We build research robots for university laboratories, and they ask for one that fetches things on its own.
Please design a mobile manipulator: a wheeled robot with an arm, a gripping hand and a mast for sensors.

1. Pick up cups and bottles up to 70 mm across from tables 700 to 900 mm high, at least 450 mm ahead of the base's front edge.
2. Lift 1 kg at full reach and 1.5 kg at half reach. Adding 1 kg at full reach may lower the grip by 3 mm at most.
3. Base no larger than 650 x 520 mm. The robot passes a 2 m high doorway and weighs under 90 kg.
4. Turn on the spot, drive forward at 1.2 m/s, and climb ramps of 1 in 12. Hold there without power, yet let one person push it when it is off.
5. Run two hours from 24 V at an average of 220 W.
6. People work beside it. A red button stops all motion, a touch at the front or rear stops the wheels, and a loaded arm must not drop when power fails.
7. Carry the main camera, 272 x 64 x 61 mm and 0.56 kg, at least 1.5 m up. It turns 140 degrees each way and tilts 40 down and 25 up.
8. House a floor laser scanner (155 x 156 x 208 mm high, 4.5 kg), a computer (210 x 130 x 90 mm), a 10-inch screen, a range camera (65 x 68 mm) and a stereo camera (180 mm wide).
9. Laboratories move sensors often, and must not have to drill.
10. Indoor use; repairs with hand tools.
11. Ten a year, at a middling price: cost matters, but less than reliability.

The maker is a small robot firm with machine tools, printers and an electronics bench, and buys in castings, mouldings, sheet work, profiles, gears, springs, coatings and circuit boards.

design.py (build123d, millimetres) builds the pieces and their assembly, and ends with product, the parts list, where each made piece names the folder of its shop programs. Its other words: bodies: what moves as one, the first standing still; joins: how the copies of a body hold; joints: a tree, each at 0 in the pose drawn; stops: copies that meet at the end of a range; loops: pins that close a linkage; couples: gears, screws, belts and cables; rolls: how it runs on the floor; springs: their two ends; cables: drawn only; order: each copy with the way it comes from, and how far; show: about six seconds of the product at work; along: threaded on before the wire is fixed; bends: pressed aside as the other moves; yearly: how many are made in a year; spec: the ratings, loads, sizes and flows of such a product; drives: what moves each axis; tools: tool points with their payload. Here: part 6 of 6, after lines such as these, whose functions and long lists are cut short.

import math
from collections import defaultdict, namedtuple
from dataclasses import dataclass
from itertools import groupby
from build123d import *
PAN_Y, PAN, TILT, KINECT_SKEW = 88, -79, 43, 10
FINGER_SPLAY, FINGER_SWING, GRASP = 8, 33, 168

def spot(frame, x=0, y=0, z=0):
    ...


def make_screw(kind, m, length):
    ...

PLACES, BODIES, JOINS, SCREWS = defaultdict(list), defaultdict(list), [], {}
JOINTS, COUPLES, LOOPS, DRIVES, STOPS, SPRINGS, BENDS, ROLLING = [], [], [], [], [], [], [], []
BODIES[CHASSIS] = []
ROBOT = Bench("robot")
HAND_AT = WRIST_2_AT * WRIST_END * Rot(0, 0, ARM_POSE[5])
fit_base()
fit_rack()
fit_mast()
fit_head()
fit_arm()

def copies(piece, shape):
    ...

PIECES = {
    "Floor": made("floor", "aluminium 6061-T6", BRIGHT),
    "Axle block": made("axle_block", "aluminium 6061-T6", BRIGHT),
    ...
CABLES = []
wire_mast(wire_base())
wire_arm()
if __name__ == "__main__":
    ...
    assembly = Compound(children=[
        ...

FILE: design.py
        *copies("Countersunk screw M4x12", make_screw("Countersunk", 4, 12)),  # Countersunk screw M4x12
        *copies("Countersunk screw M6x20", make_screw("Countersunk", 6, 20)),  # Countersunk screw M6x20
        *copies("Countersunk screw M8x20", make_screw("Countersunk", 8, 20)),  # Countersunk screw M8x20
        *copies("Set screw M2x2.5", make_screw("Set", 2, 2.5)),  # Set screw M2x2.5
        *copies("Set screw M3x5", make_screw("Set", 3, 5)),  # Set screw M3x5
        *copies("Tapping screw M2.2x6.5", make_screw("Tapping", 2.2, 6.5)),  # Tapping screw M2.2x6.5
        *copies("Tapping screw M2.9x9.5", make_screw("Tapping", 2.9, 9.5)),  # Tapping screw M2.9x9.5
    ])

product = {
    "name": "Mobile manipulator with sensor mast",
    "yearly": 10,
    "pieces": PIECES,
    "bodies": dict(BODIES),
    # Shafts stand at their bearings' nominal bore and are k5; every screw that turns or shakes has thread locker; the circlip springs into its groove
    "joins": JOINS,
    "joints": JOINTS,
    "couples": COUPLES,
    "loops": LOOPS,
    "stops": STOPS,
    "springs": SPRINGS,
    "bends": BENDS,
    "drives": DRIVES,
    "rolls": {"along": [0, -1, 0], "wheels": ROLLING},
    "tools": [{"on": "Palm-1", "at": spot(HAND_AT, z=GRASP), "payload_kg": 1}],  # at full reach; 1.5 kg at mid reach
    "cables": CABLES,
    "order": ROBOT.steps,
    "show": [
        {"move": {"roll": 300, "pan": 60, "tilt": -25, "J1": 35, "J2": -25, "J3": 20}, "seconds": 1.5},
        {"move": {"J1": 45, "J2": 20, "J3": -10, "J4": 60, "J5": -40, "J6": 90, "pan": -PAN, "tilt": 0, "finger 1": 60, "finger 2": 60, "finger 3": 60}, "seconds": 1.8},
        {"move": {"finger 1": 36, "finger 2": 36, "finger 3": 36}, "seconds": 0.6},
        {"move": {"finger 1 tip": -35, "finger 2 tip": -35, "finger 3 tip": -35}, "seconds": 0.6},
        {"move": {"roll": 0, "J1": 0, "J2": -15, "J3": 0, "J4": 0, "J5": 0, "J6": 0, "pan": 20, "tilt": -20}, "seconds": 1.8},
    ],
    # the mass is an estimate: base 46 kg, rack 14, mast and head 6, arm 5.7
    "spec": {"grams": 72000, "volts": 24, "watts": 220, "run_hours": 2},
}
